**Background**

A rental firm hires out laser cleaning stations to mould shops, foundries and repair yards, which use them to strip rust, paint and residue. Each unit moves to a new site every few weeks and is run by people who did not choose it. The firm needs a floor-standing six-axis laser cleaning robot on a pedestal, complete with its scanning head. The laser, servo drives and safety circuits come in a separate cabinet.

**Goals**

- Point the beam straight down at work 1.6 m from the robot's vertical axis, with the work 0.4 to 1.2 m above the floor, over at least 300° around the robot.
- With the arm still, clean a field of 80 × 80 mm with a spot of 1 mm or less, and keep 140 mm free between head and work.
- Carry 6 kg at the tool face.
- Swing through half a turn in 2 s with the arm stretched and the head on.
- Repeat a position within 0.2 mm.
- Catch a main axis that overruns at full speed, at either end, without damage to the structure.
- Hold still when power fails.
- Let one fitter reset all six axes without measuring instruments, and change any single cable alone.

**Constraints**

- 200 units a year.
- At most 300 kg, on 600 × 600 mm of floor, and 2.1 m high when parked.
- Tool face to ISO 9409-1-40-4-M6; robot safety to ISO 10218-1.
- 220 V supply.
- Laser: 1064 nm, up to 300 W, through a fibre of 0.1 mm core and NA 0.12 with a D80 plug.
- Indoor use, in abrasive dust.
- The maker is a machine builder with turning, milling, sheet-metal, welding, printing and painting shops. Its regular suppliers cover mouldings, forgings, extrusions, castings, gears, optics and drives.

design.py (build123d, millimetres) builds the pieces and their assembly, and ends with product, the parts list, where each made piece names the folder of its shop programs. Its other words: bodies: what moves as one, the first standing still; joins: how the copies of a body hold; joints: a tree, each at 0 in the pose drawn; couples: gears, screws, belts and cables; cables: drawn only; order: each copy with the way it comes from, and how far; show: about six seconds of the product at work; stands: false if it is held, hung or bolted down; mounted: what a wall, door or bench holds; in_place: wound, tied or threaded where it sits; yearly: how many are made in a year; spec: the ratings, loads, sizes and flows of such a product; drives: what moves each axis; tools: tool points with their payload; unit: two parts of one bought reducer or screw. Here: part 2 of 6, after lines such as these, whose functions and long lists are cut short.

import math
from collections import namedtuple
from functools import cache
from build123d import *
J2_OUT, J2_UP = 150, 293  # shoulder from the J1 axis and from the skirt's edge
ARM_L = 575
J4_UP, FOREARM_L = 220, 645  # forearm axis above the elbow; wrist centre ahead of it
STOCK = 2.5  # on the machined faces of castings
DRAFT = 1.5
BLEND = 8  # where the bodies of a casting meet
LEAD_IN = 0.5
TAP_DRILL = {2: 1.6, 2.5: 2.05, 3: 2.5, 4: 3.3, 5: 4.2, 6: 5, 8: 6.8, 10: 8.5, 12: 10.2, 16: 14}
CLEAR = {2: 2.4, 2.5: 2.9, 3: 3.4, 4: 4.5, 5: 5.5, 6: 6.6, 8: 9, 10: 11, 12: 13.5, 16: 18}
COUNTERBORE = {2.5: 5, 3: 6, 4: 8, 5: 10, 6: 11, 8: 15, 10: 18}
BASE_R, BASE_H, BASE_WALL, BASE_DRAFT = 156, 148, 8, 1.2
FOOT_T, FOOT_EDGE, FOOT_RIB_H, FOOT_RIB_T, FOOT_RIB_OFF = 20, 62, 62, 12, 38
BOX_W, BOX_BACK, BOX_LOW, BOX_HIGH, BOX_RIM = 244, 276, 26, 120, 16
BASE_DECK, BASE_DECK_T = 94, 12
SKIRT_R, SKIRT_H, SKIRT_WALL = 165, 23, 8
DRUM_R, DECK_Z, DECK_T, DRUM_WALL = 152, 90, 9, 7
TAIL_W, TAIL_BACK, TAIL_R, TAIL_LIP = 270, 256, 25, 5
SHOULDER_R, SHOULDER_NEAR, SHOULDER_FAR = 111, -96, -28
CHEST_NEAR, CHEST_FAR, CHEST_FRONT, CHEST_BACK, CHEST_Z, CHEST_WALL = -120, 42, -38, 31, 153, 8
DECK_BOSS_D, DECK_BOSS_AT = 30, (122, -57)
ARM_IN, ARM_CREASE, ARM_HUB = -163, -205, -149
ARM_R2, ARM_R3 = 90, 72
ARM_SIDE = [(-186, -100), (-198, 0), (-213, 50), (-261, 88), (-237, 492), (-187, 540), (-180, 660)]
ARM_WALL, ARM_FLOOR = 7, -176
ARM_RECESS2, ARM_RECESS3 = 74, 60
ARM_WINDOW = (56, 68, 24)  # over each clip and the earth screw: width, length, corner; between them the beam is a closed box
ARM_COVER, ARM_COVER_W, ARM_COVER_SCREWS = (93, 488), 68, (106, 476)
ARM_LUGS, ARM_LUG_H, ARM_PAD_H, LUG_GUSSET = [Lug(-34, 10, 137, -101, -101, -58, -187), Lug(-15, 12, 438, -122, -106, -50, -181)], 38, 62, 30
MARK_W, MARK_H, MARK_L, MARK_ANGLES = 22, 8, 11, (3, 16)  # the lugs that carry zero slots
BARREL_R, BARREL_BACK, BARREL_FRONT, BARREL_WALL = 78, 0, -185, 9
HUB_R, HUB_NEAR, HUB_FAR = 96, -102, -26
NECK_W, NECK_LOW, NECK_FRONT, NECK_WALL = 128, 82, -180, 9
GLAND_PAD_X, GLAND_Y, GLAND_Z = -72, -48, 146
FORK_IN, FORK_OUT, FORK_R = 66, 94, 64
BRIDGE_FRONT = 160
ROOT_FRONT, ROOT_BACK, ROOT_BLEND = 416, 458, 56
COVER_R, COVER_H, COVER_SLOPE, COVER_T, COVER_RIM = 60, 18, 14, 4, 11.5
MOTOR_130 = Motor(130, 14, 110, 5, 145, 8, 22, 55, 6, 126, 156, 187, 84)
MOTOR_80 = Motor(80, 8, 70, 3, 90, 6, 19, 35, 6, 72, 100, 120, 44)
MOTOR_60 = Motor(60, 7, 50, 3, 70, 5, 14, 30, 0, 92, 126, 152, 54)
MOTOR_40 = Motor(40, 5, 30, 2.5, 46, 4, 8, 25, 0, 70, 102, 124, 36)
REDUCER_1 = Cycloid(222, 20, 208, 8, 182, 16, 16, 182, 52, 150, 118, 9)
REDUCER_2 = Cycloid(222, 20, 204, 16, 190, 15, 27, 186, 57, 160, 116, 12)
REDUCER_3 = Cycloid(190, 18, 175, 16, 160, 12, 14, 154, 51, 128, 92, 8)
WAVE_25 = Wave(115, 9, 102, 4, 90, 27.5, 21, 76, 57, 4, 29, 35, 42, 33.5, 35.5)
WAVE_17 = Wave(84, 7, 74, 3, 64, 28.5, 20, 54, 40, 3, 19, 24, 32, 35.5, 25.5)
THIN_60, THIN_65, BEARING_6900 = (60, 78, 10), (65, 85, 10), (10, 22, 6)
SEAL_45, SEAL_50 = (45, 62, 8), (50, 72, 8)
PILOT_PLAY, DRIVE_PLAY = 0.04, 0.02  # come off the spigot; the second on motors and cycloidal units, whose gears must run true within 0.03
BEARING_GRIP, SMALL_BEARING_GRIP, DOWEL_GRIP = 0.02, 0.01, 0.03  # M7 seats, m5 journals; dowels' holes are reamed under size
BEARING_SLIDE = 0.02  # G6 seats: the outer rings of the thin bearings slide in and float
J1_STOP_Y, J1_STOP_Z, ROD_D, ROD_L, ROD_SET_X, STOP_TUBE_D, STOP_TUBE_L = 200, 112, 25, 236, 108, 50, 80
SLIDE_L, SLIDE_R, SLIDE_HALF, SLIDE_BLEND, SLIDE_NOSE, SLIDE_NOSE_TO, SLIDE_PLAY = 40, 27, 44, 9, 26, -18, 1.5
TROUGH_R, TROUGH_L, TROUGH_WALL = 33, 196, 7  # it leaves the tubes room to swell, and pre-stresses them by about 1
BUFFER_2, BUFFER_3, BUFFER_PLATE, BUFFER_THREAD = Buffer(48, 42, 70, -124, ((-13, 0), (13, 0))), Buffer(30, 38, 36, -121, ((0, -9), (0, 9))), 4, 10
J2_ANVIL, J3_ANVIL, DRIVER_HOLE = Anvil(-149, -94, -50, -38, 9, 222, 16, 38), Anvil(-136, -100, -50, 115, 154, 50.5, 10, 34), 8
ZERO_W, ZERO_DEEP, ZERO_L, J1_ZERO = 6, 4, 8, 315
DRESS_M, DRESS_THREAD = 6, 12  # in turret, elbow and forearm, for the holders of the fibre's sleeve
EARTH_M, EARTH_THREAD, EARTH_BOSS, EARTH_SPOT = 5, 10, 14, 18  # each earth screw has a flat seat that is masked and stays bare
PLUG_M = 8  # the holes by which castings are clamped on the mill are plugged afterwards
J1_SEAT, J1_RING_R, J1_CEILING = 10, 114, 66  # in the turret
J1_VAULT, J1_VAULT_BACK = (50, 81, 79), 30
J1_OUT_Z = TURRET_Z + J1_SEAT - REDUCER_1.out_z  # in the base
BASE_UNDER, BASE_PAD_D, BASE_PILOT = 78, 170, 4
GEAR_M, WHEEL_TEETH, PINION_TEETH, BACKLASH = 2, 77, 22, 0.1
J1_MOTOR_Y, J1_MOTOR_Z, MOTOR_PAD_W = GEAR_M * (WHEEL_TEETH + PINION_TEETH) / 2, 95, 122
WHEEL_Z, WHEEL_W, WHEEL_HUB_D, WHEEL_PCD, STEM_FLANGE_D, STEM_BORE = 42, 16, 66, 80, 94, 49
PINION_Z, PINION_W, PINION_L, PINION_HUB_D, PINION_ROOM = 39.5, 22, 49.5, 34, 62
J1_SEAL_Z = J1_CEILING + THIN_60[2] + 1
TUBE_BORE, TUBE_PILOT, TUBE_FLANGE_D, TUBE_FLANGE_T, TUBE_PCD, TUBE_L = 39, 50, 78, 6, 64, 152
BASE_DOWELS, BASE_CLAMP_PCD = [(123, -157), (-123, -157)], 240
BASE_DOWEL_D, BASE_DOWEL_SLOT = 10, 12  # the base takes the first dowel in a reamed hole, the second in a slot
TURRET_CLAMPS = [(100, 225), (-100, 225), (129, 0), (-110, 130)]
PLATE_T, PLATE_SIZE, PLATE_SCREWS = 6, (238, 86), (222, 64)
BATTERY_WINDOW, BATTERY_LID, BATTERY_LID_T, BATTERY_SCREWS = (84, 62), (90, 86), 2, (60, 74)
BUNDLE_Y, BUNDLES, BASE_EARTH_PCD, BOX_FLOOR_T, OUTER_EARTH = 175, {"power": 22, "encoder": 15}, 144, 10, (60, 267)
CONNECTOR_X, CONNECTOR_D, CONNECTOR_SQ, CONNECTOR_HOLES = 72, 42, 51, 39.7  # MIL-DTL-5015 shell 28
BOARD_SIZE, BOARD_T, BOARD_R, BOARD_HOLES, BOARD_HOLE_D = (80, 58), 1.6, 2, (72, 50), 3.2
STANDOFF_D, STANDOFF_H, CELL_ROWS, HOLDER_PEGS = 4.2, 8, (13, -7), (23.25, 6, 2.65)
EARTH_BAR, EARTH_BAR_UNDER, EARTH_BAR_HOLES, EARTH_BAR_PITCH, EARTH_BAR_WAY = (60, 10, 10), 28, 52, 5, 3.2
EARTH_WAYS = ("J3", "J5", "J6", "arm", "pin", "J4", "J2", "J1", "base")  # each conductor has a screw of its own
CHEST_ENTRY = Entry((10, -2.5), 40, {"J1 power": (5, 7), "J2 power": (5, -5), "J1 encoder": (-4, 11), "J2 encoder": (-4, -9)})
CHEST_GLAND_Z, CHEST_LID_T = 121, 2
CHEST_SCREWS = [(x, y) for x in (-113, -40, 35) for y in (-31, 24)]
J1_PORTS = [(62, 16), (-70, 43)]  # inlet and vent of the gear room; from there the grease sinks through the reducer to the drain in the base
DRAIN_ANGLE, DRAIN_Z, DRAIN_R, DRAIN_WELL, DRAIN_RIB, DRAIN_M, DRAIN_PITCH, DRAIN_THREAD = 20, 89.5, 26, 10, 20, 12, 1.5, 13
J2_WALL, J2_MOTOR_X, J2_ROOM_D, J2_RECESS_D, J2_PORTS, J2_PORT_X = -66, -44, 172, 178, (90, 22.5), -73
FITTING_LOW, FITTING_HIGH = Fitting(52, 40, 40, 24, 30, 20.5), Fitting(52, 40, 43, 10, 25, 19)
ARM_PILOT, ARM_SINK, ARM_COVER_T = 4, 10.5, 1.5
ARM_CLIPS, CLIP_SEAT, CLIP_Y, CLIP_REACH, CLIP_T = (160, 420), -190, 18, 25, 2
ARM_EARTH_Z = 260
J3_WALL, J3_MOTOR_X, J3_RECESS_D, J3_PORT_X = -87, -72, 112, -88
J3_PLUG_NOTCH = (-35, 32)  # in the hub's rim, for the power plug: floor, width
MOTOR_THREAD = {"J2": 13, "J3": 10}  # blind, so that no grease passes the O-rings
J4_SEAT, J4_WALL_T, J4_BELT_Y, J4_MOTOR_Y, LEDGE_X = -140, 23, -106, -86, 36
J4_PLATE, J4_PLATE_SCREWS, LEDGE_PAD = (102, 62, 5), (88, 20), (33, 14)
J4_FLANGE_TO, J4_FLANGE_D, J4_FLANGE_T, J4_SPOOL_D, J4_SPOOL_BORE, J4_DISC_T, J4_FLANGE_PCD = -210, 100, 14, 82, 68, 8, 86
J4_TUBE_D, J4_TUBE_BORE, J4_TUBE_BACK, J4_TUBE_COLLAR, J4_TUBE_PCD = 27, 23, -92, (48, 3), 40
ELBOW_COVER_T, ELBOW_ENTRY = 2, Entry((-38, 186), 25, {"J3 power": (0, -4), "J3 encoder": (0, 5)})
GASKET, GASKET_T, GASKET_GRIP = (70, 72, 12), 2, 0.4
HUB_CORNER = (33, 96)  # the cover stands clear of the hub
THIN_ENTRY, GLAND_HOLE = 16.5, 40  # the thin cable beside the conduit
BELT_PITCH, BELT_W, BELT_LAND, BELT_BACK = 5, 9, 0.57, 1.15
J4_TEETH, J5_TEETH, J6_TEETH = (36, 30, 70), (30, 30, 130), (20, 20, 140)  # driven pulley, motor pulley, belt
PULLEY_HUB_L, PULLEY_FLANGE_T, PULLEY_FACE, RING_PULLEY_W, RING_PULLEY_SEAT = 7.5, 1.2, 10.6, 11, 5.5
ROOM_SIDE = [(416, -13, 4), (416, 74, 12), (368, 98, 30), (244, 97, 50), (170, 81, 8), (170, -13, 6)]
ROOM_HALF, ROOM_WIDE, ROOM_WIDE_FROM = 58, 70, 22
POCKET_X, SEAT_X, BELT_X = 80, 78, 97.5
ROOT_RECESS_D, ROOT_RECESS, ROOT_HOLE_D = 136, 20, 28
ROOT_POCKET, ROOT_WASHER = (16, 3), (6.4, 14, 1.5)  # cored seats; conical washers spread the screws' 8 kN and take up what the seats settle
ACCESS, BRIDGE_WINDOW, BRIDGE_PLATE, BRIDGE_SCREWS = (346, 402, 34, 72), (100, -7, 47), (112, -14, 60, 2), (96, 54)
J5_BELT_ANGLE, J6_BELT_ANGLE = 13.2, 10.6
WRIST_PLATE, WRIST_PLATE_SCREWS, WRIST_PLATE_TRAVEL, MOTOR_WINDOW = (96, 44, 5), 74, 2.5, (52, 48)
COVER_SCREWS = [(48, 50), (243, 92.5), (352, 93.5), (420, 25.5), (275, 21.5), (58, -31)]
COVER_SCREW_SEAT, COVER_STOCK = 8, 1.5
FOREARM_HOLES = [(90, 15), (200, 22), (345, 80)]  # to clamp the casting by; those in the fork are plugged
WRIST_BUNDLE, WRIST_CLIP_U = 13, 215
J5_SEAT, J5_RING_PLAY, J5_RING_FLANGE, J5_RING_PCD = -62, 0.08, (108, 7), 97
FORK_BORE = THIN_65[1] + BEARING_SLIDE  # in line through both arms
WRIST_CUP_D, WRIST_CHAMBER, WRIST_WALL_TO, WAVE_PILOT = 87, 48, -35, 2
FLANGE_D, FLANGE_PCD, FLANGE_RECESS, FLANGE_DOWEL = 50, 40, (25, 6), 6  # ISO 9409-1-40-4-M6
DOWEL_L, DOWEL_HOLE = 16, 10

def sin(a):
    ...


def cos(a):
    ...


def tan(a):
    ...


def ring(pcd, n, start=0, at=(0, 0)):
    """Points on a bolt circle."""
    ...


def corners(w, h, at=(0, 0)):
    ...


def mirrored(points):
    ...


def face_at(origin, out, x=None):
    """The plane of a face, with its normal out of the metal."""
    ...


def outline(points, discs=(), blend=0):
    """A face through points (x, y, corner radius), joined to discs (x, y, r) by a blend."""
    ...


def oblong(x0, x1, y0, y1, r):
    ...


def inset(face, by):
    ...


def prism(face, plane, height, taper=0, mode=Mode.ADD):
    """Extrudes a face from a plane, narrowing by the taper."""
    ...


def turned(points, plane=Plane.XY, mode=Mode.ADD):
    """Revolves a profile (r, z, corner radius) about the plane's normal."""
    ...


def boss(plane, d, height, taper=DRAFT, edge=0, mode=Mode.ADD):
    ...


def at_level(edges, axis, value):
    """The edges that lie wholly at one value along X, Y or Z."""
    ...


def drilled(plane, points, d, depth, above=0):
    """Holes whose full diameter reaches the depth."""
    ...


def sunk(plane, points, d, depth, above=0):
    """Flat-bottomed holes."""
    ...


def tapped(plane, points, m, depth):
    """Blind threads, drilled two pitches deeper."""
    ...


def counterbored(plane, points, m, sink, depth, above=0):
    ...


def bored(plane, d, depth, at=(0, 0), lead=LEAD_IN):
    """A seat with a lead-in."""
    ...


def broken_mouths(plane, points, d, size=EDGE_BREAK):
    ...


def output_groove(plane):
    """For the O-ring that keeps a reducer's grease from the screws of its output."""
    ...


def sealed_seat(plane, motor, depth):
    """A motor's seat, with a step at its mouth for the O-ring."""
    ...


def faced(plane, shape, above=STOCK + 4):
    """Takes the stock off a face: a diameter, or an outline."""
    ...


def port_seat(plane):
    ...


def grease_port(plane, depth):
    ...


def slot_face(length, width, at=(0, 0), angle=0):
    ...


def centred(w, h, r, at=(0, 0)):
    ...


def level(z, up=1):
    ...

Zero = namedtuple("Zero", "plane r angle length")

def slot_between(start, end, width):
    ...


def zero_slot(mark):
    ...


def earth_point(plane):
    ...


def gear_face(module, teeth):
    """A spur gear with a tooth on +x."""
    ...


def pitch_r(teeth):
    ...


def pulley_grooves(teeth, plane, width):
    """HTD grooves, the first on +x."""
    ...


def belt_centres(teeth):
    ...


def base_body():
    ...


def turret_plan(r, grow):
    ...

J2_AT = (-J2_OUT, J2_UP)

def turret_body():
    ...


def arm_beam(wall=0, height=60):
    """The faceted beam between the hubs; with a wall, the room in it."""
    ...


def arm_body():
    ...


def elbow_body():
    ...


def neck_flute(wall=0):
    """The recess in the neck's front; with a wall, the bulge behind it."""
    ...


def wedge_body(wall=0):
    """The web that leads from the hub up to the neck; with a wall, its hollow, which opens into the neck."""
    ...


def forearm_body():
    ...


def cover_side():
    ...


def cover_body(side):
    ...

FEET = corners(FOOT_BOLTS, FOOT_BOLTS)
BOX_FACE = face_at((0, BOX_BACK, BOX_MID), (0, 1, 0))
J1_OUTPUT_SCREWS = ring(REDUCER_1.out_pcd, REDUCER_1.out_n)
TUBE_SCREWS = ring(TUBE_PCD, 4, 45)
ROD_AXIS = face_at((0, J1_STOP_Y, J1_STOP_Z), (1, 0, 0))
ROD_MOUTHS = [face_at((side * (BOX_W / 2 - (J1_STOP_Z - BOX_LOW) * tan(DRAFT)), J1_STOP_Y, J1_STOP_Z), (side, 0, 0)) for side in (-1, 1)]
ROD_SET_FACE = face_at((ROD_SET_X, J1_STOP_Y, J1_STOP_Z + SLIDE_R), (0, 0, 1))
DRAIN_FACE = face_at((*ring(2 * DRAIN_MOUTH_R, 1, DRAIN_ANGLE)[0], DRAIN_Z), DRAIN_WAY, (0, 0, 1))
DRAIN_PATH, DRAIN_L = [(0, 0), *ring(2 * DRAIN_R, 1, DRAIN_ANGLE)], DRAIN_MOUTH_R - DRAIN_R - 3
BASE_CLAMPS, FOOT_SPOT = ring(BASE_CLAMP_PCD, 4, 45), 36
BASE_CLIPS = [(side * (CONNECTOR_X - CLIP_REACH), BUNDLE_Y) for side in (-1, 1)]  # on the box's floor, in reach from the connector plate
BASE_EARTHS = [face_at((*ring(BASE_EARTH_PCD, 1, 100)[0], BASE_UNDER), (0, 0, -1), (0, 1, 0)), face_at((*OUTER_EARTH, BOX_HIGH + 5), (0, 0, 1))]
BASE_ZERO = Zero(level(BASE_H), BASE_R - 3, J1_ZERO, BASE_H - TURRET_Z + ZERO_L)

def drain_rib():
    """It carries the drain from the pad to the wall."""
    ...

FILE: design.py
def trough():
    """The room for the J1 stop."""
    top = BASE_H - J1_STOP_Z
    section = outline([(side * (TROUGH_R + up * tan(DRAFT)), up) for side, up in ((-1, 0), (1, 0), (1, top), (-1, top))], [(0, 0, TROUGH_R)])
    ends = prism(centred(TROUGH_L, 3 * TROUGH_R, 0, (0, J1_STOP_Y)), level(J1_STOP_Z - TROUGH_R - 1), BASE_H, -DRAFT, Mode.PRIVATE)
    return prism(section, ROD_AXIS.offset(-BOX_W / 2), BOX_W, mode=Mode.PRIVATE) & ends


@cache
def base_room():
    """The cored room under the deck, with its passage to the connector plate."""
    r, under = BASE_R - BASE_WALL - 1, BASE_DECK - BASE_DECK_T
    with BuildPart(mode=Mode.PRIVATE) as room:
        turned([(0, -STOCK), (r, -STOCK), (r - 2, under, 8), (BASE_PAD_D / 2, under, 3), (BASE_PAD_D / 2 - 6, BASE_UNDER - STOCK, 3), (0, BASE_UNDER - STOCK)])
        low, high = BOX_LOW + BOX_FLOOR_T, BOX_HIGH - 11
        with BuildPart(mode=Mode.PRIVATE) as box:
            prism(centred(BOX_W - 2 * BOX_RIM - 4, high - low, 8, (0, (low + high) / 2)), Plane.XZ.offset(-BOX_BACK - 10), BOX_BACK - 70)
            turned([(0, BASE_UNDER - 3), (BASE_R - 2, BASE_UNDER - 3), (BASE_R - 2, BASE_H), (0, BASE_H)], mode=Mode.SUBTRACT)
            boss(ROD_AXIS.offset(-BOX_W / 2), 2 * (TROUGH_R + TROUGH_WALL), BOX_W, 0, mode=Mode.SUBTRACT)
        add(box.part)
        add(drain_rib(), mode=Mode.SUBTRACT)
    return room.part


@cache
def base_casting():
    r, top = BASE_R - BASE_WALL - 3, J1_OUT_Z + BASE_PILOT + STOCK
    with BuildPart() as base:
        add(base_body())
        turned([(0, top), (BASE_PAD_D / 2 - 1, top, 2), (BASE_PAD_D / 2, BASE_DECK, 4), (r - 2, BASE_DECK, 6), (r, BASE_H + 1), (0, BASE_H + 1)], mode=Mode.SUBTRACT)
        add(drain_rib())
        add([base_room(), trough()], mode=Mode.SUBTRACT)
        boss(BASE_EARTHS[1].offset(STOCK), EARTH_BOSS, -10, -4)
    return base.part


@cache
def make_base():
    with BuildPart() as base:
        add(base_casting())
        sunk(level(BASE_DECK), BASE_CLAMPS, PLUG_M, BASE_DECK_T)
        sunk(level(BOX_LOW + BOX_FLOOR_T), BASE_CLIPS, 6, BOX_FLOOR_T)
        faced(level(0, -1), centred(400, 400, 0))
        faced(level(BASE_UNDER, -1), BASE_PAD_D)
        sunk(level(BASE_UNDER, -1), J1_OUTPUT_SCREWS, CLEAR[10], 40)
        bored(level(BASE_UNDER, -1), TUBE_PILOT, 40)
        tapped(level(BASE_UNDER, -1), TUBE_SCREWS, 5, 12)
        for plane in BASE_EARTHS:
            earth_point(plane)
        pad = level(J1_OUT_Z + BASE_PILOT)
        faced(pad, BASE_PAD_D + 2)
        bored(pad, REDUCER_1.out_d, BASE_PILOT)
        output_groove(level(J1_OUT_Z))
        sunk(level(FOOT_T), FEET, FOOT_SPOT, 0, 8)
        sunk(level(FOOT_T), FEET, CLEAR[16], FOOT_T)
        sunk(level(FOOT_T + STOCK), BASE_DOWELS[:1], BASE_DOWEL_D, FOOT_T + STOCK)
        prism(dowel_slot(BASE_DOWELS, BASE_DOWEL_D, BASE_DOWEL_SLOT), Plane.XY, FOOT_T + STOCK, mode=Mode.SUBTRACT)
        tapped(BOX_FACE, corners(*PLATE_SCREWS), 5, 12)
        prism(slot_between(*DRAIN_PATH, DRAIN_WELL), level(J1_OUT_Z), DRAIN_Z - J1_OUT_Z, mode=Mode.SUBTRACT)  # a well beside the tube, within the output's O-ring
        drilled(DRAIN_FACE, [(0, 0)], DRAIN_M - DRAIN_PITCH, DRAIN_L, 1)
        sunk(DRAIN_FACE, [(0, 0)], DRAIN_M, DRAIN_THREAD, 1)
        sunk(ROD_AXIS.offset(BOX_W / 2), [(0, 0)], ROD_D, BOX_W)
        for plane in ROD_MOUTHS:
            broken_mouths(plane, [(0, 0)], ROD_D, LEAD_IN)
        sunk(ROD_SET_FACE, [(0, 0)], 6, SLIDE_R)
        zero_slot(BASE_ZERO)
    return base.part


def slide_outline():
    """Across the rod: a belly between the tubes, and a bar over the box's top that keeps it from turning."""
    low = BOX_HIGH + SLIDE_PLAY - J1_STOP_Z
    return outline([(-SLIDE_HALF, low, 2), (SLIDE_HALF, low, 2), (SLIDE_HALF, SLIDE_R + 1, 10), (-SLIDE_HALF, SLIDE_R + 1, 2)], [(0, 0, SLIDE_R)], SLIDE_BLEND)


@cache
def make_stop_slide():
    with BuildPart() as slide:
        prism(slide_outline(), level(-SLIDE_L / 2), SLIDE_L)
        for side in (-1, 1):  # the nose, which the lug meets
            prism(oblong(-SLIDE_HALF, SLIDE_NOSE_TO, -SLIDE_HALF, SLIDE_HALF, 0), Plane.XY.offset(side * SLIDE_NOSE / 2), side * SLIDE_L, mode=Mode.SUBTRACT)
            bored(level(side * SLIDE_L / 2, side), ROD_D, SLIDE_L / 2)
    return slide.part


CONNECTORS = [(-CONNECTOR_X, 0), (CONNECTOR_X, 0)]
CONNECTOR_SCREWS = [p for at in CONNECTORS for p in corners(CONNECTOR_HOLES, CONNECTOR_HOLES, at)]
EARTH_BAR_FACE = face_at((-CONNECTOR_X, EARTH_BAR_UNDER, 0), (0, 0, -1))  # masked, and stays bare
EARTH_BAR_SCREWS = [(side * EARTH_BAR_HOLES / 2, 0) for side in (-1, 1)]
EARTH_BAR_WAYS = {name: (EARTH_BAR_PITCH * (k - (len(EARTH_WAYS) - 1) / 2), 0) for k, name in enumerate(EARTH_WAYS)}


@cache
def make_connector_plate():
    with BuildPart() as plate:
        prism(centred(*PLATE_SIZE, 5), Plane.XY, PLATE_T)
        top = level(PLATE_T)
        sunk(top, corners(*PLATE_SCREWS), CLEAR[5], PLATE_T)
        sunk(top, CONNECTORS, CONNECTOR_D + 1, PLATE_T)
        sunk(top, [*CONNECTOR_SCREWS, *corners(*BATTERY_SCREWS)], 4, PLATE_T)
        sunk(EARTH_BAR_FACE, EARTH_BAR_SCREWS, 4, PLATE_T)
        prism(centred(*BATTERY_WINDOW, 3), Plane.XY, PLATE_T, mode=Mode.SUBTRACT)
    return plate.part


@cache
def make_battery_lid():  # it carries the board, so the cells are changed with the connectors in place
    with BuildPart() as lid:
        prism(centred(*BATTERY_LID, 5), Plane.XY, BATTERY_LID_T)
        sunk(level(BATTERY_LID_T), corners(*BATTERY_SCREWS), CLEAR[4], BATTERY_LID_T)
        sunk(level(BATTERY_LID_T), corners(*BOARD_HOLES), STANDOFF_D, BATTERY_LID_T)
    return lid.part


@cache
def make_battery_board():
    with BuildPart() as board:
        prism(centred(*BOARD_SIZE, BOARD_R), Plane.XY, BOARD_T)
        sunk(level(BOARD_T), corners(*BOARD_HOLES), BOARD_HOLE_D, BOARD_T)
        along, across, d = HOLDER_PEGS
        sunk(level(BOARD_T), [(side * along, y - side * across) for y in CELL_ROWS for side in (-1, 1)], d, BOARD_T)
    return board.part


TUBE_GROOVE = (46, 4, 3.15)  # for an O-ring 46 x 2.5, under the drain's well: floor, from, width


def j1_tube_profile():
    r, pilot, (floor, at, w), step = SEAL_45[0] / 2, (TUBE_PILOT - PILOT_PLAY) / 2, TUBE_GROOVE, J1_OUT_Z - BASE_UNDER - 1
    return [(TUBE_BORE / 2 + 1, -TUBE_FLANGE_T), (TUBE_FLANGE_D / 2, -TUBE_FLANGE_T), (TUBE_FLANGE_D / 2, 0), (pilot, 0), (pilot, at), (floor / 2, at), (floor / 2, at + w), (pilot, at + w),
            (pilot, step - 2.5), (r, step), (r, TUBE_L - 2), (r - 1, TUBE_L), (TUBE_BORE / 2 + 1, TUBE_L), (TUBE_BORE / 2, TUBE_L - 1), (TUBE_BORE / 2, 1 - TUBE_FLANGE_T)]


@cache
def make_j1_tube():
    with BuildPart() as tube:
        turned(j1_tube_profile())
        sunk(level(0), TUBE_SCREWS, CLEAR[5], TUBE_FLANGE_T)
    return tube.part


# ---------------------------------------------------------------- turret
J1_FACE = level(J1_SEAT, -1)
J1_MOTOR_FACE = face_at((0, J1_MOTOR_Y, J1_MOTOR_Z), (0, 0, 1))
J2_FACE = face_at((SHOULDER_NEAR, *J2_AT), (-1, 0, 0))
J2_MOTOR_FACE = face_at((J2_MOTOR_X, *J2_AT), (1, 0, 0))
CHEST_Y = (CHEST_FRONT + CHEST_BACK) / 2
CHEST_FACE = face_at((CHEST_NEAR, CHEST_Y, CHEST_GLAND_Z), (-1, 0, 0))
CHEST_TOP = level(CHEST_Z)
J2_BUFFER_SEAT = face_at((BUFFER_2.x, J2_AT[0] + ARM_LUGS[0].z, J2_ANVIL.face), (0, 0, 1))
TURRET_PORTS = [*(face_at((x, y, DECK_Z - 1), (0, 0, 1)) for x, y in J1_PORTS),
                *(face_at((J2_PORT_X, J2_AT[0] + (SHOULDER_R - 2.5) * sin(a), J2_UP + (SHOULDER_R - 2.5) * cos(a)), (0, sin(a), cos(a))) for a in J2_PORTS)]
PORT_DEPTH = 26
TURRET_ZEROS = Zero(level(0, -1), SKIRT_R, -J1_ZERO, ZERO_L), Zero(J2_FACE, SHOULDER_R, 180 - MARK_ANGLES[0], ZERO_L)
TURRET_DRESS = face_at((*DECK_BOSS_AT, DECK_Z), (0, 0, 1))


def case_screws(unit):
    return ring(unit.pcd, unit.n, 180 / unit.n)


def motor_screws(motor):
    return ring(motor.pcd, 2 if motor is MOTOR_40 else 4, 45)


@cache
def turret_room():
    """The hollow under the deck, round the ring that takes the J1 reducer, and the gear room within it."""
    seat = J1_SEAT - STOCK
    with BuildPart(mode=Mode.PRIVATE) as room:
        prism(turret_plan(DRUM_R - DRUM_WALL - 1, -DRUM_WALL - 1), Plane.XY, DECK_Z - DECK_T, DRAFT)
        fillet(at_level(room.edges(), "Z", DECK_Z - DECK_T), 8)
        prism(turret_plan(SKIRT_R - SKIRT_WALL, TAIL_LIP - SKIRT_WALL), Plane.XY, 11, 3)
        boss(level(DECK_Z, -1), 2 * J1_RING_R + 4.3, DECK_Z - seat, DRAFT, 1.5, Mode.SUBTRACT)
        boss(face_at((0, J1_MOTOR_Y, DECK_Z), (0, 0, -1)), PINION_ROOM + 20, DECK_Z - 20, DRAFT, 6, Mode.SUBTRACT)
        boss(face_at((*DECK_BOSS_AT, DECK_Z), (0, 0, -1)), DECK_BOSS_D - 4, 20, 5, 4, Mode.SUBTRACT)
        prism(centred(MOTOR_PAD_W + 10, MOTOR_PAD_W + 10, 12, (0, -J1_MOTOR_Y)), level(DECK_Z, -1), DECK_Z - J1_CEILING, 3, Mode.SUBTRACT)
        boss(level(seat - 1), REDUCER_1.pilot - 2 * STOCK, J1_CEILING - seat + 1, DRAFT, 5)
        with BuildPart(mode=Mode.PRIVATE) as vault:  # thins the deck ahead of the motor's pad
            inner, outer, top = J1_VAULT
            turned([(inner, J1_CEILING - 1), (outer, J1_CEILING - 1), (outer - 1, top, 4), (inner + 1, top, 4)])
            split(bisect_by=Plane.XZ.offset(-J1_VAULT_BACK))
        add(vault.part)
        turned([(0, 29), (PINION_ROOM / 2, 29, 4), (PINION_ROOM / 2, J1_MOTOR_Z + STOCK), (0, J1_MOTOR_Z + STOCK)], face_at((0, J1_MOTOR_Y, 0), (0, 0, 1)))
    return room.part


def fitting_seat():
    """The flat for the lower conduit's fitting, which runs out at the chest's top and sides."""
    return oblong(CHEST_FRONT - CHEST_Y - 2, CHEST_BACK - CHEST_Y + 2, CHEST_GLAND_Z - CHEST_Z - 12, FITTING_LOW.square / 2 + 2, 12)


@cache
def chest_room():
    w = CHEST_WALL
    with BuildPart(mode=Mode.PRIVATE) as room:
        prism(outline([(CHEST_NEAR + w + 4, CHEST_FRONT + w + 4, 6), (CHEST_FAR - w - 4, CHEST_FRONT + w + 4, 6), (CHEST_FAR - w - 4, CHEST_BACK - w - 2, 6), (CHEST_NEAR + w + 4, CHEST_BACK - w - 2, 6)]),
              CHEST_TOP, DECK_Z + 1 - CHEST_Z, 1.5)
        fillet(at_level(room.edges(), "Z", DECK_Z + 1), 3)
    return room.part


@cache
def shoulder_room():
    """The cored bore through the shoulder's housing."""
    seat, pilot, out = REDUCER_2.pilot / 2 - STOCK, MOTOR_130.pilot / 2 - STOCK, J2_MOTOR_X + STOCK
    step = SHOULDER_NEAR + REDUCER_2.pilot_h + 1 - STOCK
    return turned([(0, SHOULDER_NEAR - STOCK), (seat, SHOULDER_NEAR - STOCK), (seat, step), (J2_ROOM_D / 2, step), (J2_ROOM_D / 2, J2_WALL, 4), (pilot, J2_WALL), (pilot, out),
                   (J2_RECESS_D / 2, out, 2), (J2_RECESS_D / 2 + 2, 0), (0, 0)], face_at((0, *J2_AT), (1, 0, 0)), Mode.PRIVATE)


@cache
def turret_casting():
    with BuildPart() as turret:
        add(turret_body())
        add([turret_room(), chest_room(), shoulder_room()], mode=Mode.SUBTRACT)
        for plane in TURRET_PORTS:
            port_seat(plane)
    return turret.part


@cache
def make_turret():
    with BuildPart() as turret:
        add(turret_casting())
        sunk(level(DECK_Z), TURRET_CLAMPS, PLUG_M, DECK_T + 1)
        tapped(TURRET_DRESS, [(0, 0)], DRESS_M, DRESS_THREAD)
        faced(J1_FACE, 2 * J1_RING_R + 6)
        bored(J1_FACE, REDUCER_1.pilot, REDUCER_1.pilot_h + 1, lead=1)
        tapped(J1_FACE, case_screws(REDUCER_1), 8, 22)
        bored(level(J1_CEILING, -1), THIN_60[1] + BEARING_SLIDE, J1_SEAL_Z - J1_CEILING)  # deeper than the bearing, which the reducer places
        bored(level(J1_SEAL_Z, -1), SEAL_45[1], SEAL_45[2])
        sunk(level(J1_SEAL_Z, -1), [(0, 0)], SEAL_45[0] + 1.5, 20)
        faced(J1_MOTOR_FACE, centred(MOTOR_PAD_W + 2, MOTOR_PAD_W + 2, 0))
        sealed_seat(J1_MOTOR_FACE, MOTOR_130, MOTOR_130.pilot_h + 1)
        tapped(J1_MOTOR_FACE, motor_screws(MOTOR_130), 8, 18)
        faced(J2_FACE, 2 * (SHOULDER_R + BLEND + 1))
        bored(J2_FACE, REDUCER_2.pilot, REDUCER_2.pilot_h + 1, lead=1)
        tapped(J2_FACE, case_screws(REDUCER_2), 8, 22)
        tapped(J2_BUFFER_SEAT, BUFFER_2.screws, 6, BUFFER_THREAD)
        sunk(level(J2_ANVIL.face), CHEST_SCREWS[:1], DRIVER_HOLE, J2_ANVIL.thick)  # a straight driver reaches the lid's screw below
        for mark in TURRET_ZEROS:
            zero_slot(mark)
        faced(J2_MOTOR_FACE, J2_RECESS_D - 5)
        sealed_seat(J2_MOTOR_FACE, MOTOR_130, J2_MOTOR_X - J2_WALL)
        tapped(J2_MOTOR_FACE, motor_screws(MOTOR_130), 8, MOTOR_THREAD["J2"])
        faced(CHEST_FACE, fitting_seat(), 8)
        sunk(CHEST_FACE, [(0, 0)], FITTING_LOW.conduit + 2, 16)
        tapped(CHEST_FACE, corners(FITTING_LOW.holes, FITTING_LOW.holes), 5, 8)
        tapped(CHEST_TOP, CHEST_SCREWS, 4, 8)
        for plane in TURRET_PORTS:
            grease_port(plane, PORT_DEPTH)
    return turret.part


def chest_lid_outline():
    return oblong(CHEST_NEAR + 1, CHEST_FAR - 1, CHEST_FRONT + 1, CHEST_BACK - 1, 9)


@cache
def make_chest_lid():
    with BuildPart() as lid:
        prism(chest_lid_outline(), Plane.XY, CHEST_LID_T)
        sunk(level(CHEST_LID_T), CHEST_SCREWS, CLEAR[4], CHEST_LID_T)
        sunk(level(CHEST_LID_T), [CHEST_ENTRY.at], CHEST_ENTRY.hole, CHEST_LID_T)
    return lid.part


WHEEL_L = J1_CEILING - WHEEL_Z
WHEEL_SCREWS = ring(WHEEL_PCD, 6)


def wheel_profile():
    r, bore = GEAR_M * (WHEEL_TEETH + 2) / 2, THIN_60[0] / 2
    return [(bore + LEAD_IN, 0), (r - 1, 0), (r, 1), (r, WHEEL_W - 1), (r - 1, WHEEL_W), (WHEEL_HUB_D / 2, WHEEL_W), (WHEEL_HUB_D / 2, WHEEL_L), (bore, WHEEL_L), (bore, LEAD_IN)]


@cache
def make_j1_wheel():
    with BuildPart() as wheel:
        turned(wheel_profile())
        prism(gear_face(GEAR_M, WHEEL_TEETH), Plane.XY, WHEEL_L, mode=Mode.INTERSECT)
        sunk(level(WHEEL_W), WHEEL_SCREWS, CLEAR[5], WHEEL_W)
    return wheel.part

def pinion_profile():
    r, bore = GEAR_M * (PINION_TEETH + 2) / 2, MOTOR_130.shaft / 2
    return [(bore, 0), (r - 1, 0), (r, 1), (r, PINION_W - 1), (r - 1, PINION_W), (PINION_HUB_D / 2, PINION_W), (PINION_HUB_D / 2, PINION_L), (bore + LEAD_IN, PINION_L), (bore, PINION_L - LEAD_IN)]


def keyway_to(motor):
    return motor.shaft / 2 + 2.8  # DIN 6885, key 6 x 6


@cache
def make_j1_pinion():
    with BuildPart() as pinion:
        turned(pinion_profile())
        prism(gear_face(GEAR_M, PINION_TEETH), Plane.XY, PINION_L, mode=Mode.INTERSECT)
        prism(oblong(0, keyway_to(MOTOR_130), -MOTOR_130.key / 2, MOTOR_130.key / 2, 0), Plane.XY, PINION_L, mode=Mode.SUBTRACT)
    return pinion.part


# ---------------------------------------------------------------- lower arm
ARM_HUBS = [(face_at((ARM_HUB, 0, z), (1, 0, 0)), face_at((ARM_FLOOR, 0, z), (-1, 0, 0)), unit) for z, unit in ((0, REDUCER_2), (ARM_L, REDUCER_3))]
ARM_SLOPE = math.degrees(math.atan2(ARM_SIDE[4][0] - ARM_SIDE[3][0], ARM_SIDE[4][1] - ARM_SIDE[3][1]))
ARM_BACK = Plane((ARM_SIDE[3][0], 0, ARM_SIDE[3][1]), x_dir=(0, -1, 0), z_dir=(-cos(ARM_SLOPE), 0, sin(ARM_SLOPE)))  # the flat under the cover
ARM_COVER_HOLES = [(0, z - ARM_SIDE[3][1]) for z in ARM_COVER_SCREWS]
CLIP_FACES = [face_at((CLIP_SEAT, CLIP_Y, z), (-1, 0, 0)) for z in ARM_CLIPS]
ARM_EARTH = face_at((CLIP_SEAT, CLIP_Y, ARM_EARTH_Z), (-1, 0, 0), (0, 0, -1))
J3_BUFFER_SEAT = face_at((BUFFER_3.x, ARM_LUGS[1].back - (BUFFER_3.x - ARM_IN) * tan(DRAFT), ARM_LUGS[1].z), (sin(DRAFT), cos(DRAFT), 0), (cos(DRAFT), -sin(DRAFT), 0))
ARM_ZEROS = [Zero(inner, r + MARK_H, 180 + below, ARM_HUB - ARM_IN) for (inner, _, _), r, below in zip(ARM_HUBS, (ARM_R2, ARM_R3), MARK_ANGLES)]


def output_screws(unit):
    return ring(unit.out_pcd, unit.out_n)


def arm_window(z):
    return centred(*ARM_WINDOW, (0, (z - ARM_SIDE[3][1]) / cos(ARM_SLOPE)))


@cache
def arm_room():
    """The cable way through the beam, open at both hubs and under the cover."""
    with BuildPart(mode=Mode.PRIVATE) as room:
        add(arm_beam(ARM_WALL))
        prism(outline([(ARM_FLOOR, 30), (ARM_FLOOR, ARM_RECESS2, 10), (ARM_IN, ARM_RECESS2 + 30), (ARM_IN, ARM_L - ARM_RECESS3 - 30), (ARM_FLOOR, ARM_L - ARM_RECESS3, 10), (ARM_FLOOR, ARM_L - 25), (-300, ARM_L - 25), (-300, 30)]),
              Plane.XZ.offset(-48), 96, mode=Mode.INTERSECT)
        prism(centred(200, 900, 0), ARM_BACK.offset(-ARM_WALL), 80, mode=Mode.SUBTRACT)
        for z in (*ARM_CLIPS, ARM_EARTH_Z):
            prism(arm_window(z), ARM_BACK.offset(-ARM_WALL - 6), ARM_WALL + 6)
        for z, r in ((0, ARM_RECESS2), (ARM_L, ARM_RECESS3)):
            turned([(0, 0), (r - 2, 0, 4), (r + 1, 90), (0, 90)], face_at((ARM_FLOOR, 0, z), (-1, 0, 0)))
        for plane in CLIP_FACES:  # posts for the conduit's clips
            turned([(0, 0), (9, 0, 1.5), (11, -26), (0, -26)], plane, Mode.SUBTRACT)
        boss(ARM_EARTH.offset(STOCK), EARTH_BOSS, -28, -4, mode=Mode.SUBTRACT)
        for lug in ARM_LUGS:
            prism(centred(120, ARM_PAD_H, 0, (0, lug.z)), Plane.YZ.offset(ARM_IN), lug.pad - ARM_IN, 20, Mode.SUBTRACT)
    return room.part


@cache
def arm_casting():
    with BuildPart() as arm:
        add(arm_body())
        add(arm_room(), mode=Mode.SUBTRACT)
    return arm.part


@cache
def make_lower_arm():
    with BuildPart() as arm:
        add(arm_casting())
        for (inner, outer, unit), r in zip(ARM_HUBS, (ARM_R2, ARM_R3)):
            faced(inner, 2 * r + 4)
            bored(inner, unit.out_d, ARM_PILOT)
            output_groove(inner.offset(-ARM_PILOT))
            counterbored(outer, output_screws(unit), 10, ARM_SINK, 30)
            broken_mouths(outer, output_screws(unit), COUNTERBORE[10])
            grease_port(outer, ARM_HUB - ARM_FLOOR)
        sunk(ARM_BACK, ARM_COVER_HOLES, 5, 12)
        earth_point(ARM_EARTH)
        tapped(J3_BUFFER_SEAT, BUFFER_3.screws, 6, BUFFER_THREAD)
        for mark in ARM_ZEROS:
            zero_slot(mark)
        for plane in CLIP_FACES:
            tapped(plane, [(0, 0)], 6, 12)
            sunk(plane, [(0, 0)], TAP_DRILL[6], ARM_IN - CLIP_SEAT)
    return arm.part


def arm_cover_outline():
    return oblong(-ARM_COVER_W / 2, ARM_COVER_W / 2, ARM_COVER[0] - ARM_SIDE[3][1], ARM_COVER[1] - ARM_SIDE[3][1], 4)


@cache
def make_arm_cover():
    with BuildPart() as cover:
        prism(arm_cover_outline(), Plane.XY, ARM_COVER_T)
        sunk(level(ARM_COVER_T), ARM_COVER_HOLES, CLEAR[5], ARM_COVER_T)
    return cover.part


# ---------------------------------------------------------------- elbow
J3_FACE = face_at((HUB_NEAR, 0, 0), (-1, 0, 0))
J3_MOTOR_FACE = face_at((J3_MOTOR_X, 0, 0), (1, 0, 0))
J4_FACE = face_at((0, J4_SEAT, J4_UP), (0, -1, 0))
BARREL_MOUTH = face_at((0, BARREL_FRONT, J4_UP), (0, -1, 0))
J4_MOTOR_Z = J4_UP - belt_centres(J4_TEETH)
LEDGE_FACE = face_at((0, J4_MOTOR_Y - J4_PLATE[2], J4_MOTOR_Z), (0, 1, 0))
ELBOW_REAR = face_at((0, BARREL_BACK, 0), (0, 1, 0), (-1, 0, 0))
GLAND_FACE = face_at((GLAND_PAD_X, GLAND_Y, GLAND_Z), (-1, 0, 0))
ELBOW_COVER_SCREWS = [*((side * (NECK_W - NECK_WALL) / 2, NECK_LOW + 28) for side in (-1, 1)),
                      *(((BARREL_R - NECK_WALL / 2 - 0.5) * cos(a), J4_UP + (BARREL_R - NECK_WALL / 2 - 0.5) * sin(a)) for a in (-15, 55, 125, 195))]
ELBOW_PORTS = [face_at((J3_PORT_X, (HUB_R - 2.5) * sin(a), (HUB_R - 2.5) * cos(a)), (0, sin(a), cos(a))) for a in (112.5, 180)]
ELBOW_PORT_DEPTH = 22
J4_WALL_BACK = J4_SEAT + J4_WALL_T
ELBOW_ZEROS = Zero(J3_FACE, HUB_R, 180 - MARK_ANGLES[1], ZERO_L), Zero(BARREL_MOUTH, BARREL_R + MARK_H, 180, MARK_L + 1)
ELBOW_DRESS = face_at((0, J4_SEAT + J4_WALL_T / 2, J4_UP + BARREL_R), (0, 0, 1))
J3_THROUGH = [case_screws(REDUCER_3)[k] for k in (2, 3, 14)]  # drilled right through, to clamp the casting by


def neck_outline(wall=0, clear=1):
    """The elbow seen from behind, stepped over the hub."""
    half, low, (x, z) = NECK_W / 2 - wall, NECK_LOW + wall, HUB_CORNER
    return outline([(-half, low, 5), (x - clear, low, 2), (x - clear, z + clear, 2), (half, z + clear, 5), (half, J4_UP), (-half, J4_UP)], [(0, J4_UP, BARREL_R - wall)], 8)


@cache
def elbow_room():
    """The room for the J4 drive, from the rear cover to the barrel's mouth."""
    inner, bore, ledge = BARREL_R - BARREL_WALL, WAVE_25.body / 2 - STOCK, J4_MOTOR_Y - J4_PLATE[2]
    with BuildPart(mode=Mode.PRIVATE) as room:
        prism(neck_outline(NECK_WALL + 0.5, 0), ELBOW_REAR, NECK_FRONT + NECK_WALL + 2 - BARREL_BACK)
        prism(neck_outline(-4, 0), ELBOW_REAR, 10)
        turned([(0, -J4_WALL_BACK), (BARREL_R, -J4_WALL_BACK), (BARREL_R, 200), (0, 200)], face_at((0, 0, J4_UP), (0, -1, 0)), Mode.SUBTRACT)
        turned([(0, 100), (bore, 100), (bore, STOCK - J4_SEAT), (inner, STOCK - J4_SEAT, 3), (inner, 10 - BARREL_FRONT), (0, 10 - BARREL_FRONT)], face_at((0, 0, J4_UP), (0, -1, 0)))
        add(wedge_body(NECK_WALL + 1) - boss(face_at((HUB_NEAR, 0, 0), (1, 0, 0)), J3_RECESS_D + 30, 140, 0, mode=Mode.PRIVATE))
        add(neck_flute(NECK_WALL), mode=Mode.SUBTRACT)
        for side in (-1, 1):  # ledges for the motor's plate
            prism(oblong(side * LEDGE_X, side * (NECK_W / 2 + 10), NECK_LOW, J4_MOTOR_Z + J4_PLATE[1] / 2, 4), face_at((0, ledge - 2, 0), (0, 1, 0), (-1, 0, 0)), -12, mode=Mode.SUBTRACT)
            prism(slot_face(*LEDGE_PAD, (side * J4_PLATE_SCREWS[0] / 2, 0), 90), LEDGE_FACE.offset(-2), 2 + STOCK, mode=Mode.SUBTRACT)
    return room.part


@cache
def hub_room():
    seat, pilot, out = REDUCER_3.pilot / 2 - STOCK, MOTOR_80.pilot / 2 - STOCK, J3_MOTOR_X + STOCK
    floor, wide = J3_PLUG_NOTCH
    with BuildPart(mode=Mode.PRIVATE) as room:
        turned([(0, HUB_NEAR - STOCK), (seat, HUB_NEAR - STOCK), (seat, J3_WALL - STOCK, 3), (pilot, J3_WALL - STOCK), (pilot, out), (J3_RECESS_D / 2 + 3, out, 3), (J3_RECESS_D / 2 + 5, 40), (0, 40)],
               face_at((0, 0, 0), (1, 0, 0)))
        prism(outline([(floor, -wide / 2, 6), (HUB_FAR + 1, -wide / 2 - 1), (HUB_FAR + 1, wide / 2 + 1), (floor, wide / 2, 6)]), Plane.XZ, -HUB_R - 1)
    return room.part


@cache
def elbow_casting():
    with BuildPart() as elbow:
        add(elbow_body())
        add([elbow_room(), hub_room()], mode=Mode.SUBTRACT)
        for plane in ELBOW_PORTS:
            port_seat(plane)
    return elbow.part


@cache
def make_elbow():
    with BuildPart() as elbow:
        add(elbow_casting())
        faced(J3_FACE, 2 * HUB_R + 12)
        bored(J3_FACE, REDUCER_3.pilot, J3_WALL - HUB_NEAR, lead=1)
        tapped(J3_FACE, case_screws(REDUCER_3), 8, 20)
        sunk(J3_FACE, J3_THROUGH, TAP_DRILL[8], HUB_FAR - HUB_NEAR)
        faced(J3_MOTOR_FACE, J3_RECESS_D)
        sealed_seat(J3_MOTOR_FACE, MOTOR_80, J3_MOTOR_X - J3_WALL)
        tapped(J3_MOTOR_FACE, motor_screws(MOTOR_80), 6, MOTOR_THREAD["J3"])
        faced(BARREL_MOUTH, 2 * (BARREL_R + BLEND + 4))
        faced(J4_FACE, WAVE_25.od + 6)
        bored(J4_FACE, WAVE_25.body, J4_WALL_T)
        tapped(J4_FACE, ring(WAVE_25.pcd, 12), 4, 13)
        sunk(J4_FACE, ring(WAVE_25.pcd, 12), TAP_DRILL[4], J4_WALL_T)
        tapped(ELBOW_REAR, ELBOW_COVER_SCREWS, 4, 10)
        tapped(ELBOW_DRESS, [(0, 0)], DRESS_M, DRESS_THREAD)
        for mark in ELBOW_ZEROS:
            zero_slot(mark)
        sunk(LEDGE_FACE, corners(*J4_PLATE_SCREWS), 5, 14, STOCK)
        faced(LEDGE_FACE, centred(J4_PLATE[0] + 2, LEDGE_PAD[0] + 2, 0), STOCK + 1)
        faced(GLAND_FACE, centred(72, 72, 10), STOCK + 1)
        sunk(GLAND_FACE, [(0, 0)], GLAND_HOLE, 24)
        tapped(GLAND_FACE, corners(FITTING_HIGH.holes, FITTING_HIGH.holes), 5, 9)
        for plane in ELBOW_PORTS:
            grease_port(plane, ELBOW_PORT_DEPTH)
    return elbow.part


J4_TAIL_HOLE = (MOTOR_60.square + 1, MOTOR_60.square + 3, 3, (0, J4_MOTOR_Z))


@cache
def make_elbow_cover():
    with BuildPart() as cover:
        prism(neck_outline(), Plane.XY, ELBOW_COVER_T)
        prism(centred(*J4_TAIL_HOLE), Plane.XY, ELBOW_COVER_T, mode=Mode.SUBTRACT)
        sunk(level(ELBOW_COVER_T), ELBOW_COVER_SCREWS, CLEAR[4], ELBOW_COVER_T)
        sunk(level(ELBOW_COVER_T), [ELBOW_ENTRY.at], ELBOW_ENTRY.hole, ELBOW_COVER_T)
    return cover.part


@cache
def make_motor_gasket():  # closes the cover round the J4 motor, wherever the belt's tension leaves it
    with BuildPart() as gasket:
        prism(centred(*GASKET), Plane.XY, GASKET_T)
        prism(inset(motor_section(MOTOR_60), GASKET_GRIP), Plane.XY, GASKET_T, mode=Mode.SUBTRACT)
    return gasket.part


def j4_plate_slots():
    return [slot_face(CLEAR[5] + 4, CLEAR[5], at, 90) for at in corners(*J4_PLATE_SCREWS)]


@cache
def make_j4_motor_plate():
    w, h, t = J4_PLATE
    with BuildPart() as plate:
        prism(centred(w, h, 10), Plane.XY, t)
        sunk(level(t), [(0, 0)], MOTOR_60.pilot + 0.3, t)
        sunk(level(t), motor_screws(MOTOR_60), MOTOR_60.m, t)
        for slot in j4_plate_slots():
            prism(slot, Plane.XY, t, mode=Mode.SUBTRACT)
    return plate.part


def ring_pulley_profile(teeth, unit, bore):
    r, seat = pitch_r(teeth) - BELT_LAND, unit.in_d / 2
    inside = [(bore / 2, RING_PULLEY_W), (bore / 2, RING_PULLEY_SEAT)]
    return [(seat + LEAD_IN, 0), (r, 0), (r, RING_PULLEY_W), *inside, (seat, RING_PULLEY_SEAT), (seat, LEAD_IN)]


def ring_pulley(teeth, unit, bore):
    """A pulley that is screwed to the input of a strain-wave unit."""
    with BuildPart() as pulley:
        turned(ring_pulley_profile(teeth, unit, bore))
        pulley_grooves(teeth, Plane.XY, RING_PULLEY_W)
        sunk(level(RING_PULLEY_W), ring(unit.in_pcd, 6), CLEAR[3], RING_PULLEY_W - RING_PULLEY_SEAT)
    return pulley.part


J5_PULLEY_BORE = 12


@cache
def make_j4_pulley():
    return ring_pulley(J4_TEETH[0], WAVE_25, WAVE_25.bore)


@cache
def make_j5_pulley():
    return ring_pulley(J5_TEETH[0], WAVE_17, J5_PULLEY_BORE)


J4_FLANGE_L = J4_SEAT - WAVE_25.out_z - J4_FLANGE_TO
ROOT_SCREWS, ROOT_PIN, J4_TUBE_SCREWS = ring(J4_FLANGE_PCD, 6), ring(J4_FLANGE_PCD, 1, 90), ring(J4_TUBE_PCD, 3, 15)


def j4_flange_profile():
    r, spool, seat, end = (J4_FLANGE_D - PILOT_PLAY) / 2, J4_SPOOL_D / 2, WAVE_25.out_d / 2, J4_FLANGE_L
    return [(seat + LEAD_IN, -WAVE_PILOT), (spool, -WAVE_PILOT), (spool, end - J4_FLANGE_T - 8), (r, end - J4_FLANGE_T), (r, end - 1), (r - 1, end), (J4_SPOOL_BORE / 2, end),
            (J4_SPOOL_BORE / 2, J4_DISC_T), (J4_TUBE_D / 2 + LEAD_IN, J4_DISC_T), (J4_TUBE_D / 2, J4_DISC_T - LEAD_IN), (J4_TUBE_D / 2, 0), (seat, 0), (seat, LEAD_IN - WAVE_PILOT)]


@cache
def make_j4_flange():
    with BuildPart() as flange:
        turned(j4_flange_profile())
        sunk(level(J4_DISC_T), ring(WAVE_25.out_pcd, 12), CLEAR[4], J4_DISC_T)
        sunk(level(J4_DISC_T), J4_TUBE_SCREWS, 3, J4_DISC_T)
        tapped(level(J4_FLANGE_L), ROOT_SCREWS, 6, 14)
        drilled(level(J4_FLANGE_L), ROOT_PIN, FLANGE_DOWEL - DOWEL_GRIP, DOWEL_HOLE)
    return flange.part


J4_TUBE_L = J4_TUBE_BACK - (J4_SEAT - WAVE_25.out_z - J4_DISC_T)


def j4_tube_profile():
    r, seat, bore, (collar, t) = J4_TUBE_D / 2 - 0.25, J4_TUBE_D / 2 - 0.08, J4_TUBE_BORE / 2, J4_TUBE_COLLAR
    return [(bore + 0.8, -J4_TUBE_L), (r, -J4_TUBE_L), (r, -J4_DISC_T - 1), (seat, -J4_DISC_T), (seat, 0), (collar / 2, 0), (collar / 2, t), (bore + 0.8, t), (bore, t - 0.8), (bore, 0.8 - J4_TUBE_L)]


@cache
def make_j4_tube():
    with BuildPart() as tube:
        turned(j4_tube_profile())
        sunk(level(J4_TUBE_COLLAR[1]), J4_TUBE_SCREWS, CLEAR[3], J4_TUBE_COLLAR[1])
    return tube.part


# ---------------------------------------------------------------- forearm
ROOT_FACE = face_at((0, ROOT_BACK, 0), (0, 1, 0))
ROOT_SEAT = face_at((0, FOREARM_L + J4_FLANGE_TO, 0), (0, 1, 0))
ROOT_INSIDE = face_at((0, ROOT_FRONT, 0), (0, -1, 0))
BRIDGE_FACE = face_at((0, BRIDGE_FRONT, 0), (0, -1, 0))
BRIDGE_WALL = ROOM_SIDE[-1][0] - BRIDGE_FRONT
BRIDGE_PLATE_HOLES = [(side * BRIDGE_SCREWS[0] / 2, BRIDGE_SCREWS[1]) for side in (-1, 1)] + [(0, BRIDGE_SCREWS[1])]
WRIST_CLIP_FACE = face_at((-CLIP_REACH, WRIST_CLIP_U, ROOM_SIDE[0][1] + 4), (0, 0, 1), (-1, 0, 0))
FOREARM_DRESS = face_at((FORK_OUT, 441, 45), (1, 0, 0))
FOREARM_ZEROS = Zero(ROOT_FACE, BARREL_R, 180, ZERO_L), Zero(face_at((FORK_OUT, 0, 0), (1, 0, 0)), FORK_R + 1, 180, FORK_OUT - FORK_IN)


def fork_face(side, x):
    """A plane on the near (-1) or far (1) side of the forearm; its x is u."""
    return face_at((side * x, 0, 0), (side, 0, 0))


def fork_points(side, points):
    return [(u, side * h) for u, h in points]


def belt_line(side):
    """Angle and centre distance of the belt on that side."""
    return (J5_BELT_ANGLE, belt_centres(J5_TEETH)) if side < 0 else (J6_BELT_ANGLE, belt_centres(J6_TEETH))


def motor_seat(side):
    """The face that a wrist motor's plate slides on; its x runs along the belt."""
    angle, centres = belt_line(side)
    return Plane((side * SEAT_X, centres * cos(angle), centres * sin(angle)), x_dir=(0, cos(angle), sin(angle)), z_dir=(side, 0, 0))


WRIST_PLATE_HOLES = [(-WRIST_PLATE_SCREWS / 2, 0), (WRIST_PLATE_SCREWS / 2, 0)]


def belt_pocket():
    return inset(cover_side(), COVER_RIM)


@cache
def bridge_room():
    """The motors' room in the bridge, with its windows."""
    with BuildPart(mode=Mode.PRIVATE) as room:
        side = outline(ROOM_SIDE)
        prism(side, Plane.YZ.offset(-ROOM_WIDE), 2 * ROOM_WIDE)
        for way in (-1, 1):
            prism(outline([(way * ROOM_HALF, -30), (way * ROOM_HALF, ROOM_WIDE_FROM - 10), (way * (ROOM_WIDE + 1), ROOM_WIDE_FROM + 3), (way * (ROOM_WIDE + 1), -30)]), Plane.XZ, -500, mode=Mode.SUBTRACT)
            prism(oblong(*ACCESS, 10), Plane.YZ.offset(way * ROOM_HALF), way * (POCKET_X - ROOM_HALF))
            prism(centred(*MOTOR_WINDOW, 5), motor_seat(way).offset(POCKET_X - SEAT_X), ROOM_HALF - POCKET_X)
        w, low, high = BRIDGE_WINDOW
        prism(oblong(-w / 2, w / 2, low, high, 6), BRIDGE_FACE, -14)
        turned([(0, 0), (9, 0, 1.5), (11, -6), (0, -6)], WRIST_CLIP_FACE, Mode.SUBTRACT)
    return room.part


@cache
def forearm_casting():
    with BuildPart() as forearm:
        add(forearm_body())
        for side in (-1, 1):
            prism(belt_pocket(), Plane.YZ.offset(side * (FORK_OUT + STOCK)), side * (POCKET_X - FORK_OUT - STOCK), 2, Mode.SUBTRACT)
            sunk(fork_face(side, POCKET_X), [(0, 0)], THIN_65[1] - 12, 20)
        add(bridge_room(), mode=Mode.SUBTRACT)
        add(root_room(), mode=Mode.SUBTRACT)
        sunk(ROOT_INSIDE, ROOT_SCREWS, *ROOT_POCKET, 4)
    return forearm.part


def root_room():
    return turned([(0, 10), (ROOT_RECESS_D / 2, 10), (ROOT_RECESS_D / 2 - 1, -ROOT_RECESS, 4), (ROOT_HOLE_D / 2, -ROOT_RECESS), (ROOT_HOLE_D / 2, ROOT_FRONT - ROOT_BACK - 2), (0, ROOT_FRONT - ROOT_BACK - 2)], ROOT_FACE, Mode.PRIVATE)


def plate_seat():
    return slot_face(WRIST_PLATE[0] + 2 * WRIST_PLATE_TRAVEL + 1, WRIST_PLATE[1] + 1)


@cache
def make_forearm():
    with BuildPart() as forearm:
        add(forearm_casting())
        for side in (-1, 1):
            faced(fork_face(side, FORK_OUT), oblong(-80, 470, -120, 120, 0))
            tapped(fork_face(side, FORK_OUT), fork_points(side, COVER_SCREWS), 4, 10)
            faced(motor_seat(side), plate_seat(), 4)
            sunk(motor_seat(side), WRIST_PLATE_HOLES, 5, SEAT_X - ROOM_WIDE + 1)
        near, far = fork_face(-1, SEAT_X), fork_face(1, POCKET_X)
        faced(near, J5_RING_FLANGE[0] + 1, 20)
        sunk(near, ring(J5_RING_PCD, 6), 4, 14)
        for plane in (near, far):
            bored(plane, FORK_BORE, 16)
        faced(ROOT_FACE, 2 * BARREL_R + 4)
        bored(ROOT_FACE.offset(-ROOT_RECESS), J4_FLANGE_D, ROOT_BACK - ROOT_RECESS - ROOT_SEAT.origin.Y)
        sunk(ROOT_INSIDE, ROOT_SCREWS, CLEAR[6], ROOT_SEAT.origin.Y - ROOT_FRONT)
        drilled(ROOT_SEAT, mirrored(ROOT_PIN), FLANGE_DOWEL, DOWEL_HOLE)
        sunk(WRIST_CLIP_FACE, [(0, 0)], 6, 20)
        tapped(FOREARM_DRESS, [(0, 0)], DRESS_M, DRESS_THREAD)
        for mark in FOREARM_ZEROS:
            zero_slot(mark)
        sunk(far, FOREARM_HOLES[:1], PLUG_M, 2 * POCKET_X)
        sunk(far, FOREARM_HOLES[1:], CLEAR[6], 2 * POCKET_X)
        sunk(BRIDGE_FACE, BRIDGE_PLATE_HOLES, 4, BRIDGE_WALL)
    return forearm.part


@cache
def cover_casting(side):
    with BuildPart() as cover:
        add(cover_body(side))
        prism(cover_side(), Plane.YZ.offset(side * FORK_OUT), -side * COVER_STOCK)
        prism(belt_pocket(), Plane.YZ.offset(side * (FORK_OUT - COVER_STOCK)), side * (COVER_H - COVER_T + COVER_STOCK), 2, Mode.SUBTRACT)
    return cover.part


def cover_notches(side):
    """Each screw's head lies in a notch that runs out at the nearest edge."""
    screws = [Vector(*at) for at in COVER_SCREWS]
    ends = [screw + (cover_side().outer_wire().closest_points(screw)[0] - screw).normalized() * 12 for screw in screws]
    return [[Vector(p.X, side * p.Y) for p in pair] for pair in zip(screws, ends)]


def forearm_cover(side):
    with BuildPart() as cover:
        add(cover_casting(side))
        faced(face_at((side * FORK_OUT, 0, 0), (-side, 0, 0)), oblong(-80, 470, -120, 120, 0))
        back = fork_face(side, FORK_OUT + COVER_H)
        sunk(back, fork_points(side, COVER_SCREWS), CLEAR[4], COVER_H)
        for screw, out in cover_notches(side):
            prism(slot_face((out - screw).length + COUNTERBORE[4], COUNTERBORE[4], (screw + out) / 2, (out - screw).get_signed_angle(Vector(1, 0))), back, COVER_SCREW_SEAT - COVER_H, mode=Mode.SUBTRACT)
    return cover.part


@cache
def make_near_cover():
    return forearm_cover(-1)


@cache
def make_far_cover():
    return forearm_cover(1)


def bridge_plate_outline():
    w, low, high, _ = BRIDGE_PLATE
    return oblong(-w / 2, w / 2, low, high, 5)


@cache
def make_bridge_plate():
    with BuildPart() as plate:
        prism(bridge_plate_outline(), Plane.XY, BRIDGE_PLATE[3])
        sunk(level(BRIDGE_PLATE[3]), BRIDGE_PLATE_HOLES, CLEAR[4], BRIDGE_PLATE[3])
    return plate.part


def wrist_plate_slots():
    return [slot_face(CLEAR[5] + 2 * WRIST_PLATE_TRAVEL, CLEAR[5], at) for at in WRIST_PLATE_HOLES]


@cache
def make_wrist_motor_plate():
    length, width, t = WRIST_PLATE
    with BuildPart() as plate:
        prism(slot_face(length, width), Plane.XY, t)
        sunk(level(t), [(0, 0)], MOTOR_40.pilot + 0.3, t)
        sunk(level(t), motor_screws(MOTOR_40), MOTOR_40.m, t)
        for slot in wrist_plate_slots():
            prism(slot, Plane.XY, t, mode=Mode.SUBTRACT)
    return plate.part


J5_RING_L = SEAT_X + J5_SEAT
